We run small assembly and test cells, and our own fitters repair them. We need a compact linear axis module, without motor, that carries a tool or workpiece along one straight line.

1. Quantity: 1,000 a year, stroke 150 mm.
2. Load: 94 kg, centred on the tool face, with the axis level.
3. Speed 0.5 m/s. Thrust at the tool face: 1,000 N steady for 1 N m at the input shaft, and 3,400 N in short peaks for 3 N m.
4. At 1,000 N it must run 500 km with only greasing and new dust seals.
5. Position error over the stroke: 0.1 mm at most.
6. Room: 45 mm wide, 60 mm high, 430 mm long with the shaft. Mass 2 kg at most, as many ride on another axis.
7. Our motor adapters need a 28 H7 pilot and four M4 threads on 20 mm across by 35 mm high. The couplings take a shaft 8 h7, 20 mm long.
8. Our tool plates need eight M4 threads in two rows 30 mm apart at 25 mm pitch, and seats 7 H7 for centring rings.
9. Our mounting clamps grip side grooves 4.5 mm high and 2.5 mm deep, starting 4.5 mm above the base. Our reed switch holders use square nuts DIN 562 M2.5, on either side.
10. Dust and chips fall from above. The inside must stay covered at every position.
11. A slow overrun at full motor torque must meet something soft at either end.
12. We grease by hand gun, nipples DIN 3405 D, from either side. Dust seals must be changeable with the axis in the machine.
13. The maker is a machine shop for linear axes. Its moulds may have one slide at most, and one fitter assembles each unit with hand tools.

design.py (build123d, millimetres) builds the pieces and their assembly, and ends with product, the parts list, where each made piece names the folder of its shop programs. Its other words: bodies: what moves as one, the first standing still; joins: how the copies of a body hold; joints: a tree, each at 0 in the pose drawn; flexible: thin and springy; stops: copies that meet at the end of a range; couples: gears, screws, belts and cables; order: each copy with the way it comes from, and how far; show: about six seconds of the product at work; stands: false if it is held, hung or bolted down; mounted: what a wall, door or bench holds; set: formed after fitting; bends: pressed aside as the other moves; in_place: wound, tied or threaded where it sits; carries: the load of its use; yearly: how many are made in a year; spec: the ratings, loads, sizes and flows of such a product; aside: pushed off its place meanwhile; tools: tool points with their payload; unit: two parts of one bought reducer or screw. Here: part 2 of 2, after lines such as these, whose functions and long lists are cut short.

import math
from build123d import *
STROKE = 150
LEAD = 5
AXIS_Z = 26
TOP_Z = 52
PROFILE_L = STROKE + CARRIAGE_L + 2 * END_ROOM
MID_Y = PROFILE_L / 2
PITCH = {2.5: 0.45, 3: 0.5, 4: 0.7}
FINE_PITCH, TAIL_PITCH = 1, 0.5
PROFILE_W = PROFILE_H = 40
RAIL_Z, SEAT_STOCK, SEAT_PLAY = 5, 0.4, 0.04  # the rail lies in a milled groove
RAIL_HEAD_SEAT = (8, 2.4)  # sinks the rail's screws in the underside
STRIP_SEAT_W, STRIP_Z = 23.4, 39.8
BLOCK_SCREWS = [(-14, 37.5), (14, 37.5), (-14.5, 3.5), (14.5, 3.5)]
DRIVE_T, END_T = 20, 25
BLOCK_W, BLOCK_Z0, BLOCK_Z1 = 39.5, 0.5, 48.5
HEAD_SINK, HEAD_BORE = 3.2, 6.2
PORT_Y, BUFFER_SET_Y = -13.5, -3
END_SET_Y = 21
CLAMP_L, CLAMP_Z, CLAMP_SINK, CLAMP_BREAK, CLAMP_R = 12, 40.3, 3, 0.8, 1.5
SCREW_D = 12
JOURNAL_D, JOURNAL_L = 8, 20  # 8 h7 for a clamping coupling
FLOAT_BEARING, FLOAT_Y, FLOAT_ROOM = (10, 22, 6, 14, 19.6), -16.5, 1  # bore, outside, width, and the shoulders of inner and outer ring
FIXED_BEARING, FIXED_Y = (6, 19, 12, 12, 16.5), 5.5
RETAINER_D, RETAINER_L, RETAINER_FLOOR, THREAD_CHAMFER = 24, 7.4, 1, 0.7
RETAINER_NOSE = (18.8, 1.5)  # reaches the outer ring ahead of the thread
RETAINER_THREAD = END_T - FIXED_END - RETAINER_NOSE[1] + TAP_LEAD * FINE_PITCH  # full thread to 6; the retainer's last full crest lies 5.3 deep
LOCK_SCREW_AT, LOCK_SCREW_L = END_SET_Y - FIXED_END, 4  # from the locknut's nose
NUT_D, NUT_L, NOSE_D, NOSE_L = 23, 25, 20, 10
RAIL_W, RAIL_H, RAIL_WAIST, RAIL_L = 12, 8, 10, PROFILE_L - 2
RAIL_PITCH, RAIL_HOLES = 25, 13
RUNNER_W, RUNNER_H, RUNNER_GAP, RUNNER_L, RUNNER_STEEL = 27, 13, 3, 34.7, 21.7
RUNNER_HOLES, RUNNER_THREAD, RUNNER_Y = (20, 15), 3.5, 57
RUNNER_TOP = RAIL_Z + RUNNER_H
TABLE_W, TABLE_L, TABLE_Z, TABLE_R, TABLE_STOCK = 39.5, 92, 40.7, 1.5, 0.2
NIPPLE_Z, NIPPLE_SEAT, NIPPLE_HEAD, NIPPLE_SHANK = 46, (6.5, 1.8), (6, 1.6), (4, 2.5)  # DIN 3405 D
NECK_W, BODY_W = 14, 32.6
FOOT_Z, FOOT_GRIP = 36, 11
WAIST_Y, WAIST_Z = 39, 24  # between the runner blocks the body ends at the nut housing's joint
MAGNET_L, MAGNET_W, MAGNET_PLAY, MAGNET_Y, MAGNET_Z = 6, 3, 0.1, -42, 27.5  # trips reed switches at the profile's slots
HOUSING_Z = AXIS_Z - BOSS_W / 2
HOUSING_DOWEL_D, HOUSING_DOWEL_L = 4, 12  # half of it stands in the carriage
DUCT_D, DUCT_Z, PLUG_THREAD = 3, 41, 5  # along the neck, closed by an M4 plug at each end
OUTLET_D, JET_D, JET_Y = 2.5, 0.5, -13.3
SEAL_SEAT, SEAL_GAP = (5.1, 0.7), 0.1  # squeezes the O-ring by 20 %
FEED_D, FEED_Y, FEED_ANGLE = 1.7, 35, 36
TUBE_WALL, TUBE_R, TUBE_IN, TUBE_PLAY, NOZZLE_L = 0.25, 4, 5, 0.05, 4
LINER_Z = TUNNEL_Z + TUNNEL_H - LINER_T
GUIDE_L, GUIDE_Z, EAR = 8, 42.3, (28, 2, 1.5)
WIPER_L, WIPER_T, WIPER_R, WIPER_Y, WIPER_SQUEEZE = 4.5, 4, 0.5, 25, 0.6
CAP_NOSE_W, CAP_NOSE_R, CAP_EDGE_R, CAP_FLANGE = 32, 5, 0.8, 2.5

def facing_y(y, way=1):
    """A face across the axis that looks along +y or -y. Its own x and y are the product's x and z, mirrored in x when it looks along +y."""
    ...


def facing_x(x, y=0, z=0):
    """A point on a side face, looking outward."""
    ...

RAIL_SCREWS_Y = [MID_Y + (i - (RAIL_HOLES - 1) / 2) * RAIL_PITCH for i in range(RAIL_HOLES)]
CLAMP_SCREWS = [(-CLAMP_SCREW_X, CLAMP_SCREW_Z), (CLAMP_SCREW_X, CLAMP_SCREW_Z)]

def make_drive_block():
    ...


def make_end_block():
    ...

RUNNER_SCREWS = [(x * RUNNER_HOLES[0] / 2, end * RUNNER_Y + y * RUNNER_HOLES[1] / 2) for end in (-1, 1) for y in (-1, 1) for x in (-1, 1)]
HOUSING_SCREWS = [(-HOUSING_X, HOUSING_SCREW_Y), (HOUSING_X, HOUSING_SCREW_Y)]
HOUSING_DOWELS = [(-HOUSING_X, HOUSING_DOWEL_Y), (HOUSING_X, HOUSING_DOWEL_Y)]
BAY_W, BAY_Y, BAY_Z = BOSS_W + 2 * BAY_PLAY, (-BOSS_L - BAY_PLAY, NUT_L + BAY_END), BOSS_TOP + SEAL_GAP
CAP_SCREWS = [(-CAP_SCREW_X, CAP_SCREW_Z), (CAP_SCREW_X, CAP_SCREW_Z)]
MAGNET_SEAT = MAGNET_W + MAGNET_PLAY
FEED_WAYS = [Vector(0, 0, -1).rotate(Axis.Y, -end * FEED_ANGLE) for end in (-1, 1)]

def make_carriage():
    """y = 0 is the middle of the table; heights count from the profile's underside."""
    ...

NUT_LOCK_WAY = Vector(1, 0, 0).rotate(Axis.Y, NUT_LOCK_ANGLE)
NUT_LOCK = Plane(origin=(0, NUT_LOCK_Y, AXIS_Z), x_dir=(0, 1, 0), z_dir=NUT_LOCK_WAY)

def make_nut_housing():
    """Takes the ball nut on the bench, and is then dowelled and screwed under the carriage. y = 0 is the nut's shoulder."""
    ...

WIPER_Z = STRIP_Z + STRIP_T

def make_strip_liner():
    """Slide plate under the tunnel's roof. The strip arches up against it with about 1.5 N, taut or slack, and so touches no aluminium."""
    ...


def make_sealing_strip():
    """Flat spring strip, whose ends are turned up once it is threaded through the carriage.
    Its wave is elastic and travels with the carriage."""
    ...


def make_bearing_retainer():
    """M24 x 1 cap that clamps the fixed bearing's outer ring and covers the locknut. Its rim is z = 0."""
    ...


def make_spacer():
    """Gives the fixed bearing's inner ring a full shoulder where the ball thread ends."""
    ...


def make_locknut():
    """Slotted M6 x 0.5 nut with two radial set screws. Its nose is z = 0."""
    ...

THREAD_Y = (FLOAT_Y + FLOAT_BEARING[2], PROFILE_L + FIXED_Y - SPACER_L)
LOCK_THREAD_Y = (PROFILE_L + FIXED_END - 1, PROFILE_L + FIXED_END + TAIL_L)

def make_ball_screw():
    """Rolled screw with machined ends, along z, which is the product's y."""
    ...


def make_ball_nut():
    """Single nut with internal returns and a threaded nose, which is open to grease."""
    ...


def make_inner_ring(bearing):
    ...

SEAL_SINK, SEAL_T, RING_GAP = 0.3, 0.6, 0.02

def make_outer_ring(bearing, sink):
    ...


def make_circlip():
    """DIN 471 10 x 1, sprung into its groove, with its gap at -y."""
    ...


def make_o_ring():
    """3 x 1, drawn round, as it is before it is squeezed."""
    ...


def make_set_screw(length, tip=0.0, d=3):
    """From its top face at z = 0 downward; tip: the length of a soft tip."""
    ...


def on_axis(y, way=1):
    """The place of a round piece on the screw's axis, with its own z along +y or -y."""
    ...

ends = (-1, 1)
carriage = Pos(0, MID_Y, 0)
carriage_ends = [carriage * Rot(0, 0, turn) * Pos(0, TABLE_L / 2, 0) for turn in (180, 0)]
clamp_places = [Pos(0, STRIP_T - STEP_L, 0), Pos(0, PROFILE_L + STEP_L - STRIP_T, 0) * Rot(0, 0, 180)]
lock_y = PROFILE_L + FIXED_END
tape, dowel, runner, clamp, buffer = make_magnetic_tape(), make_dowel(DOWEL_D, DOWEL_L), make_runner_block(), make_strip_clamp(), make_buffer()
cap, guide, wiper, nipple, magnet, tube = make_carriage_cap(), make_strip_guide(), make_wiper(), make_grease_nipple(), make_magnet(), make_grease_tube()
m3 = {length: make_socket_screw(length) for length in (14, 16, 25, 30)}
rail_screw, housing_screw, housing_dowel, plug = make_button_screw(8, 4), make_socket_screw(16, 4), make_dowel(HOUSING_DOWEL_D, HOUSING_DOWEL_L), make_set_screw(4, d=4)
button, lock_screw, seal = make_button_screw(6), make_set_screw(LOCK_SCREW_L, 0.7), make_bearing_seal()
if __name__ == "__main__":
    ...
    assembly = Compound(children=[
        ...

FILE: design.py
        *[Pos(0, y, RAIL_HEAD_SEAT[1]) * Rot(180, 0, 0) * rail_screw for y in RAIL_SCREWS_Y],  # Rail screw
        Location() * make_drive_block(),  # Drive block-1
        *[facing_y(HEAD_SINK - DRIVE_T, -1).location * Pos(*p) * m3[25] for p in BLOCK_SCREWS],  # Drive block screw
        on_axis(FLOAT_Y) * make_outer_ring(FLOAT_BEARING, SEAL_SINK + SEAL_T),  # Floating bearing outer ring-1
        *[on_axis(FLOAT_Y + y) * seal for y in (SEAL_SINK, FLOAT_BEARING[2] - SEAL_SINK - SEAL_T)],  # Floating bearing seal
        facing_x(BLOCK_W / 2, PORT_Y, AXIS_Z).location * make_set_screw(5),  # Bearing grease plug-1
        facing_x(BLOCK_W / 2, BUFFER_SET_Y, AXIS_Z).location * make_set_screw(12),  # Buffer set screw-1
        Pos(0, PROFILE_L, 0) * make_end_block(),  # End block-1
        *[facing_y(PROFILE_L + END_T - HEAD_SINK).location * Pos(*p) * m3[30] for p in BLOCK_SCREWS],  # End block screw
        on_axis(PROFILE_L + FIXED_Y) * make_outer_ring(FIXED_BEARING, SEAL_SINK),  # Fixed bearing outer ring-1
        on_axis(lock_y) * make_bearing_retainer(),  # Bearing retainer-1
        *[place * buffer for place in (on_axis(0), on_axis(PROFILE_L, -1))],  # Buffer
        Pos(0, MID_Y, STRIP_Z) * make_sealing_strip(),  # Sealing strip-1
        *[place * clamp for place in clamp_places],  # Strip clamp
        *[place * facing_y(CLAMP_L - CLAMP_SINK).location * Pos(*p) * m3[16] for place in clamp_places for p in CLAMP_SCREWS],  # Clamp screw
        on_axis(0) * make_ball_screw(),  # Ball screw-1
        on_axis(FLOAT_Y) * make_inner_ring(FLOAT_BEARING),  # Floating bearing inner ring-1
        on_axis(FLOAT_Y, -1) * Rot(0, 0, -55) * make_circlip(),  # Circlip-1
        on_axis(THREAD_Y[1]) * make_spacer(),  # Spacer-1
        on_axis(PROFILE_L + FIXED_Y) * make_inner_ring(FIXED_BEARING),  # Fixed bearing inner ring-1
        on_axis(lock_y) * make_locknut(),  # Locknut-1
        *[facing_x(side * (d / 2 + LOCK_SCREW_L), PROFILE_L + END_SET_Y, AXIS_Z).location * lock_screw for side, d in ((-1, FIXED_BEARING[0]), (1, FIXED_BEARING[0]), (1, RETAINER_D))],  # Lock screw
        carriage * make_carriage(),  # Carriage-1
        carriage * make_nut_housing(),  # Nut housing-1
        carriage * on_axis(0) * make_ball_nut(),  # Ball nut-1
        carriage * NUT_LOCK.offset(NOSE_D / 2 + 6).location * make_set_screw(6, 0.7),  # Nut set screw-1
        *[carriage * Pos(*p, WAIST_Z - HOUSING_DOWEL_L / 2) * housing_dowel for p in HOUSING_DOWELS],  # Housing dowel
        *[carriage * Pos(*p, HOUSING_Z) * Rot(180, 0, 0) * housing_screw for p in HOUSING_SCREWS],  # Housing screw
        *[carriage * Pos(0, end * RUNNER_Y, RAIL_Z) * runner for end in ends],  # Runner block
        *[carriage * Pos(*p, RUNNER_TOP + FOOT_GRIP) * m3[14] for p in RUNNER_SCREWS],  # Runner screw
        carriage * Pos(0, JET_Y, BAY_Z - (SEAL_SEAT[1] + SEAL_GAP) / 2) * make_o_ring(),  # O-ring-1
        *[carriage * Rot(0, 0, turn) * Pos(0, FEED_Y, 0) * tube for turn in (180, 0)],  # Grease tube
        *[end * facing_y(0).location * Pos(0, DUCT_Z) * plug for end in carriage_ends],  # Grease plug
        *[carriage * facing_x(side * (TABLE_W / 2 - NIPPLE_SEAT[1]), 0, NIPPLE_Z).location * nipple for side in ends],  # Grease nipple
        *[carriage * facing_x(side * (BODY_W / 2 - MAGNET_SEAT), MAGNET_Y, MAGNET_Z).location * magnet for side in ends],  # Magnet
        carriage * Pos(0, 0, LINER_Z) * make_strip_liner(),  # Strip liner-1
        *[end * Pos(0, 0, GUIDE_Z) * guide for end in carriage_ends],  # Strip guide
        *[end * Pos(0, 0, TABLE_Z) * cap for end in carriage_ends],  # Carriage cap
        *[end * Pos(0, WIPER_Y, WIPER_Z) * wiper for end in carriage_ends],  # Wiper
        *[end * facing_y(CAP_FLANGE).location * Pos(*p) * button for end in carriage_ends for p in CAP_SCREWS],  # Cap screw
    ])


def copies(name, count, first=1):
    return [f"{name}-{n}" for n in range(first, first + count)]


def thread(male, d, pitch, start, end):
    return {"male": male, "d": d, "pitch": pitch, "from": list(start), "to": list(end)}


BALL_SCREW = "ball screw and nut 12 x 5, class 7, nut 23 x 35 with nose M20 x 1, ends machined, 5 kN"
FLOATING = "deep groove ball bearing 61900-2RS, 10 x 22 x 6"
FIXED = "double-row axial angular contact ball bearing for screw drives, 6 x 19 x 12, 60 degrees, shielded, 4.9 kN"
BRIGHT, SILVER, BLACK = "stainless steel", "anodised aluminium", "black anodised"
TURNS = STROKE / 2 / LEAD * 360  # degrees from mid-stroke to an end
THRUST, TORQUE, LOAD = 3400, 3, 920
RUNNING_THRUST, RUNNING_TORQUE = 1000, 1  # for steady service, a fifth of the screw's rating: nut and fixed bearing then last 600 km, and the guide, with the load on it, 3500 km

# The unit is sold without motor, brake, encoder or switches, so it has no drives, cables or boards.
product = {
    "name": "Ball screw linear unit, size 40, stroke 150",
    "yearly": 1000,
    "pieces": {
        "Profile": {"folder": "profile", "material": "aluminium 6063-T6", "finish": SILVER},
        "Drive block": {"folder": "drive_block", "material": "aluminium 6061-T6", "finish": BLACK},
        "End block": {"folder": "end_block", "material": "aluminium 6061-T6", "finish": BLACK,
                      "threads": [thread(False, RETAINER_D, FINE_PITCH, (0, END_T, AXIS_Z), (0, END_T - RETAINER_THREAD, AXIS_Z))]},
        "Strip clamp": {"folder": "strip_clamp", "material": "aluminium 6061-T6", "finish": BLACK},
        "Sealing strip": {"folder": "sealing_strip", "material": "stainless spring steel 301", "finish": BRIGHT, "flexible": True, "set": True},
        "Carriage": {"folder": "carriage", "material": "aluminium 6063-T6", "finish": SILVER},
        "Nut housing": {"folder": "nut_housing", "material": "aluminium 6061-T6", "finish": "aluminium"},
        "Grease tube": {"folder": "grease_tube", "material": "brass C260", "finish": "brass"},
        "Carriage cap": {"folder": "carriage_cap", "material": "PA6-GF30", "finish": "black plastic"},
        "Strip guide": {"folder": "strip_guide", "material": "acetal (POM)", "finish": "white plastic"},
        "Strip liner": {"folder": "strip_liner", "material": "acetal (POM)", "finish": "white plastic"},
        "Wiper": {"folder": "wiper", "material": "felt", "finish": "black felt"},
        "Buffer": {"folder": "buffer", "material": "TPU", "finish": "black rubber"},
        "Bearing retainer": {"folder": "bearing_retainer", "material": "free-cutting steel 11SMnPb30", "finish": "blackened steel",
                             "threads": [thread(True, RETAINER_D, FINE_PITCH, (0, 0, RETAINER_NOSE[1]), (0, 0, RETAINER_L))]},
        "Spacer": {"folder": "spacer", "material": "steel C45", "finish": "blackened steel"},
        "Locknut": {"folder": "locknut", "material": "steel C45", "finish": "blackened steel"},
        "Ball screw": {"bought": BALL_SCREW, "material": "bearing steel", "finish": "bright steel", "grams": 290,
                       "threads": [thread(True, SCREW_D, LEAD, *[(0, 0, y) for y in THREAD_Y]), thread(True, FIXED_BEARING[0], TAIL_PITCH, *[(0, 0, y) for y in LOCK_THREAD_Y])]},
        "Ball nut": {"bought": BALL_SCREW, "material": "bearing steel", "finish": "grey steel", "grams": 70,
                     "threads": [thread(False, SCREW_D, LEAD, (0, 0, 1 - NOSE_L), (0, 0, NUT_L - 1)), thread(True, NOSE_D, FINE_PITCH, (0, 0, -NOSE_L), (0, 0, -1.5))]},
        "Rail": {"bought": "profile rail miniature 12 x 8, tapped M4 from below, 320 long", "material": "bearing steel", "finish": "ground steel", "grams": 215,
                 "threads": [thread(False, 4, PITCH[4], (0, y - MID_Y, 0), (0, y - MID_Y, RAIL_H)) for y in RAIL_SCREWS_Y]},
        "Runner block": {"bought": "ball runner block for profile rail miniature 12, standard, 2.84 kN", "material": "bearing steel", "finish": "ground steel", "grams": 34,
                         "threads": [thread(False, 3, PITCH[3], (x, y, RUNNER_H), (x, y, RUNNER_H - RUNNER_THREAD))
                                     for x in (-RUNNER_HOLES[0] / 2, RUNNER_HOLES[0] / 2) for y in (-RUNNER_HOLES[1] / 2, RUNNER_HOLES[1] / 2)]},
        "Floating bearing outer ring": {"bought": FLOATING, "material": "bearing steel", "finish": "bright steel", "grams": 6.5},
        "Floating bearing inner ring": {"bought": FLOATING, "material": "bearing steel", "finish": "bright steel", "grams": 3},
        "Floating bearing seal": {"bought": FLOATING, "material": "rubber NBR", "finish": "#3a2629 rubber", "grams": 0.2},
        "Fixed bearing outer ring": {"bought": FIXED, "material": "bearing steel", "finish": "bright steel", "grams": 13},
        "Fixed bearing inner ring": {"bought": FIXED, "material": "bearing steel", "finish": "bright steel", "grams": 7},
        "Circlip": {"bought": "shaft circlip DIN 471 10 x 1, groove 9.6 x 1.1", "material": "spring steel", "finish": "bright steel", "grams": 0.4, "flexible": True},
        "Grease nipple": {"bought": "funnel grease nipple DIN 3405 D, drive-in, shank 4", "material": "steel", "finish": "zinc steel", "grams": 0.4},
        "Magnet": {"bought": "neodymium block magnet 6 x 3 x 3, magnetised lengthwise", "material": "neodymium, nickel-plated", "finish": "chrome", "grams": 0.4},
        "Magnetic tape": {"bought": "self-adhesive magnetic tape 2.5 x 1", "material": "rubber-bonded ferrite", "finish": "dark grey rubber", "grams": 3},
        "O-ring": {"bought": "ORING 3x1", "material": "rubber NBR"},
        "Dowel": {"bought": "ISO2338 3x10"},
        "Housing dowel": {"bought": "ISO2338 4x12"},
        "Housing screw": {"bought": "ISO4762 M4x16"},
        "Rail screw": {"bought": "ISO7380 M4x8"},
        "Runner screw": {"bought": "ISO4762 M3x14"},
        "Drive block screw": {"bought": "ISO4762 M3x25 12.9", "finish": "zinc steel"},  # zinc flake, 1.5 N m as at the end block; a stall on the buffer takes 1275 N off each upper one
        "End block screw": {"bought": "ISO4762 M3x30 12.9", "finish": "zinc steel"},  # zinc flake; 1.5 N m clamps with 1750 N or more, and the peak thrust takes 1125 N off each upper one
        "Clamp screw": {"bought": "ISO4762 M3x16", "finish": BRIGHT},
        "Cap screw": {"bought": "ISO7380 M3x6", "finish": BRIGHT},
        "Buffer set screw": {"bought": "ISO4026 M3x12", "finish": BRIGHT},
        "Grease plug": {"bought": "ISO4026 M4x4"},
        "Bearing grease plug": {"bought": "ISO4026 M3x5", "finish": BRIGHT},
        "Nut set screw": {"bought": "brass-tipped set screw M3 x 6", "material": "steel, 45H", "finish": "black steel", "grams": 0.24,
                          "threads": [thread(True, 3, PITCH[3], (0, 0, 0), (0, 0, -5.3))]},
        "Lock screw": {"bought": "brass-tipped set screw M3 x 4", "material": "steel, 45H", "finish": "black steel", "grams": 0.14,
                       "threads": [thread(True, 3, PITCH[3], (0, 0, 0), (0, 0, -3.3))]},
    },
    "bodies": {
        "frame": ["Profile-1"],
        "screw": ["Ball screw-1", "Floating bearing inner ring-1", "Circlip-1", "Spacer-1", "Fixed bearing inner ring-1", "Locknut-1", *copies("Lock screw", 2)],
        "carriage": ["Carriage-1", "Nut housing-1", "Ball nut-1", "Nut set screw-1", *copies("Housing dowel", 2), *copies("Housing screw", 2), *copies("Runner block", 2), *copies("Runner screw", 8),
                     "O-ring-1", *copies("Grease tube", 2), *copies("Grease plug", 2), *copies("Grease nipple", 2), *copies("Magnet", 2),
                     "Strip liner-1", *copies("Strip guide", 2), *copies("Carriage cap", 2), *copies("Wiper", 2), *copies("Cap screw", 4)],
    },
    # All screws and plugs but those of the strip clamps go in with threadlocker
    "joins": [
        *[[tape, "Profile-1", "glue"] for tape in copies("Magnetic tape", 2)],
        *[[dowel, "Profile-1", "press"] for dowel in copies("Dowel", 4)],
        ["Buffer-1", "Drive block-1", "press"], ["Buffer-2", "End block-1", "press"], ["Buffer-2", "End block-1", "glue"],
        ["Floating bearing inner ring-1", "Ball screw-1", "press"],
        *[[nipple, "Carriage-1", "press"] for nipple in copies("Grease nipple", 2)],
        *[[pressed, "Carriage-1", "press"] for pressed in (*copies("Housing dowel", 2), *copies("Strip guide", 2))],
        *[[bonded, "Carriage-1", "glue"] for bonded in (*copies("Magnet", 2), *copies("Grease tube", 2))],
        *[[wiper, cap, "glue"] for wiper, cap in zip(copies("Wiper", 2), copies("Carriage cap", 2))],
    ],
    "joints": [
        {"name": "input shaft", "type": "hinge", "on": "frame", "moves": "screw", "at": [0, 0, AXIS_Z], "axis": [0, -1, 0], "range": [-TURNS, TURNS]},
        {"name": "travel", "type": "slide", "on": "frame", "moves": "carriage", "at": [0, MID_Y, RUNNER_TOP], "axis": [0, 1, 0], "range": [-STROKE / 2, STROKE / 2]},
    ],
    # The screw runs back under load: the user's motor holds the carriage, with a brake if the axis stands upright
    "couples": [{"follows": "travel", "drive": "input shaft", "ratio": LEAD / 360, "between": ["Ball nut-1", "Ball screw-1"], "unit": True}],
    "stops": [{"joint": "travel", "at": -STROKE / 2, "between": ["Carriage-1", "Buffer-1"]}, {"joint": "travel", "at": STROKE / 2, "between": ["Carriage-1", "Buffer-2"]}],
    # The carriage lifts the strip with its guides and liner, and the caps lay it back with their wipers, alike at every point of the stroke
    "bends": [["Sealing strip-1", other] for other in ("Carriage-1", "Strip liner-1", *copies("Strip guide", 2), *copies("Carriage cap", 2), *copies("Wiper", 2))],
    "tools": [{"on": "Carriage-1", "at": [0, MID_Y, TOP_Z], "payload_kg": 94}],
    "carries": [{"on": ["Carriage-1"], "newtons": LOAD}],
    "stands": False,
    "mounted": ["Profile-1"],
    "order": [
        {"put": ["Profile-1"]},
        {"put": copies("Magnetic tape", 2), "from": [0, 0, 1], "travel": 10},
        {"put": copies("Dowel", 2), "from": [0, -1, 0], "travel": 10},
        {"put": copies("Dowel", 2, 3), "from": [0, 1, 0], "travel": 10},
        {"group": "screw", "steps": [
            {"put": ["Ball screw-1", "Ball nut-1"]},
            {"put": ["Nut housing-1"], "from": [0, -1, 0], "travel": 210},  # screwed home on the nose, with a pin spanner on the nut
            {"put": ["Nut set screw-1"], "from": list(NUT_LOCK_WAY), "travel": 12},
            {"put": ["O-ring-1"], "from": [0, 0, 1], "travel": 5}]},
        {"group": "carriage", "steps": [
            {"put": ["Carriage-1"]},
            {"put": ["Grease plug-1"], "from": [0, -1, 0], "travel": 10},
            {"put": ["Grease plug-2"], "from": [0, 1, 0], "travel": 10},
            {"put": ["Grease nipple-1", "Magnet-1"], "from": [-1, 0, 0], "travel": 10},
            {"put": ["Grease nipple-2", "Magnet-2"], "from": [1, 0, 0], "travel": 10},
            {"put": copies("Housing dowel", 2), "from": [0, 0, -1], "travel": 15},
            {"put": ["@screw"], "from": [0, 0, -1], "travel": 30},
            {"put": copies("Housing screw", 2), "from": [0, 0, -1], "travel": 20},
            *[{"put": [tube], "from": list(way), "travel": 12} for tube, way in zip(copies("Grease tube", 2), FEED_WAYS)]]},
        # The runner blocks are screwed tight in the open, against the reference edge, while the rail holds them in line
        {"group": "slide", "steps": [
            {"put": ["Rail-1"]},
            {"put": ["Runner block-1"], "from": [0, -1, 0], "travel": 125},
            {"put": ["Runner block-2"], "from": [0, 1, 0], "travel": 125},
            {"put": ["@carriage"], "from": [0, 0, 1], "travel": 20, "aside": {"Runner block-1": [0, -NOZZLE_L, 0], "Runner block-2": [0, NOZZLE_L, 0]}},
            {"put": copies("Runner screw", 8), "from": [0, 0, 1], "travel": 40},
            {"put": ["Strip guide-1"], "from": [0, -1, 0], "travel": 10},
            {"put": ["Strip guide-2"], "from": [0, 1, 0], "travel": 10}]},
        {"put": ["@slide"], "from": [0, 1, 0], "travel": 370},
        {"put": copies("Rail screw", RAIL_HOLES), "from": [0, 0, -1], "travel": 15},
        {"group": "drive end", "steps": [
            {"put": ["Drive block-1"]},
            {"put": ["Buffer-1"], "from": [0, 1, 0], "travel": 10},
            {"put": ["Buffer set screw-1"], "from": [1, 0, 0], "travel": 15}]},
        {"put": ["@drive end"], "from": [0, -1, 0], "travel": 60},
        {"put": copies("Drive block screw", 4), "from": [0, -1, 0], "travel": 35},
        {"put": ["Floating bearing outer ring-1", "Floating bearing inner ring-1", *copies("Floating bearing seal", 2)], "from": [0, -1, 0], "travel": 35},
        {"put": ["Circlip-1"], "from": [0, -1, 0], "travel": 30},
        {"put": ["Bearing grease plug-1"], "from": [1, 0, 0], "travel": 15},
        {"group": "far end", "steps": [{"put": ["End block-1"]}, {"put": ["Buffer-2"], "from": [0, -1, 0], "travel": 10}]},
        {"put": ["@far end"], "from": [0, 1, 0], "travel": 45},
        {"put": copies("End block screw", 4), "from": [0, 1, 0], "travel": 40},
        {"put": ["Spacer-1"], "from": [0, 1, 0], "travel": 30},
        {"put": ["Fixed bearing outer ring-1", "Fixed bearing inner ring-1"], "from": [0, 1, 0], "travel": 25},
        {"group": "locknut", "steps": [
            {"put": ["Locknut-1"]},
            {"put": ["Lock screw-1"], "from": [-1, 0, 0], "travel": 8},
            {"put": ["Lock screw-2"], "from": [1, 0, 0], "travel": 8}]},
        {"put": ["@locknut"], "from": [0, 1, 0], "travel": 12},  # its screws are then tightened through the block's side hole
        {"put": ["Bearing retainer-1"], "from": [0, 1, 0], "travel": 12},
        {"put": ["Lock screw-3"], "from": [1, 0, 0], "travel": 12},
        {"put": ["Sealing strip-1"], "in_place": "threaded"},
        {"put": ["Strip liner-1"], "from": [0, 1, 0], "travel": 95},
        *[step for n, way in ((1, -1), (2, 1)) for step in (
            {"group": f"cap {n}", "steps": [{"put": [f"Carriage cap-{n}"]}, {"put": [f"Wiper-{n}"], "from": [0, 0, -1], "travel": 8}]},
            {"put": [f"@cap {n}"], "from": [0, 0, 1], "travel": 20},
            {"put": copies("Cap screw", 2, 2 * n - 1), "from": [0, way, 0], "travel": 35})],
        # The strip's second end is turned up where it lies after one full stroke, which sets its length
        *[step for n, way in ((1, 1), (2, -1)) for step in (
            {"put": [f"Strip clamp-{n}"], "from": [0, way, 0], "travel": 15},
            {"put": copies("Clamp screw", 2, 2 * n - 1), "from": [0, way, 0], "travel": 22})],
    ],
    "show": [{"move": {"input shaft": TURNS}, "seconds": 1.5}, {"move": {"input shaft": -TURNS}, "seconds": 3}, {"move": {"input shaft": 0}, "seconds": 1.5}],
    "spec": {
        "size": [JOURNAL_L + DRIVE_T + PROFILE_L + END_T, PROFILE_W, TOP_Z],
        "grams": 1600,
        "work": [{"drive": "input shaft", "by": "motor", "out": "travel", "travel": STROKE, "newtons": thrust, "rated": 1000 * torque}
                 for thrust, torque in ((THRUST, TORQUE), (RUNNING_THRUST, RUNNING_TORQUE))],
        "loads": [{"on": "Carriage-1", "newtons": THRUST, "way": [0, 1, 0], "at": [0, MID_Y, TOP_Z]}, {"joint": "input shaft", "newton_metres": TORQUE}],
    },
}
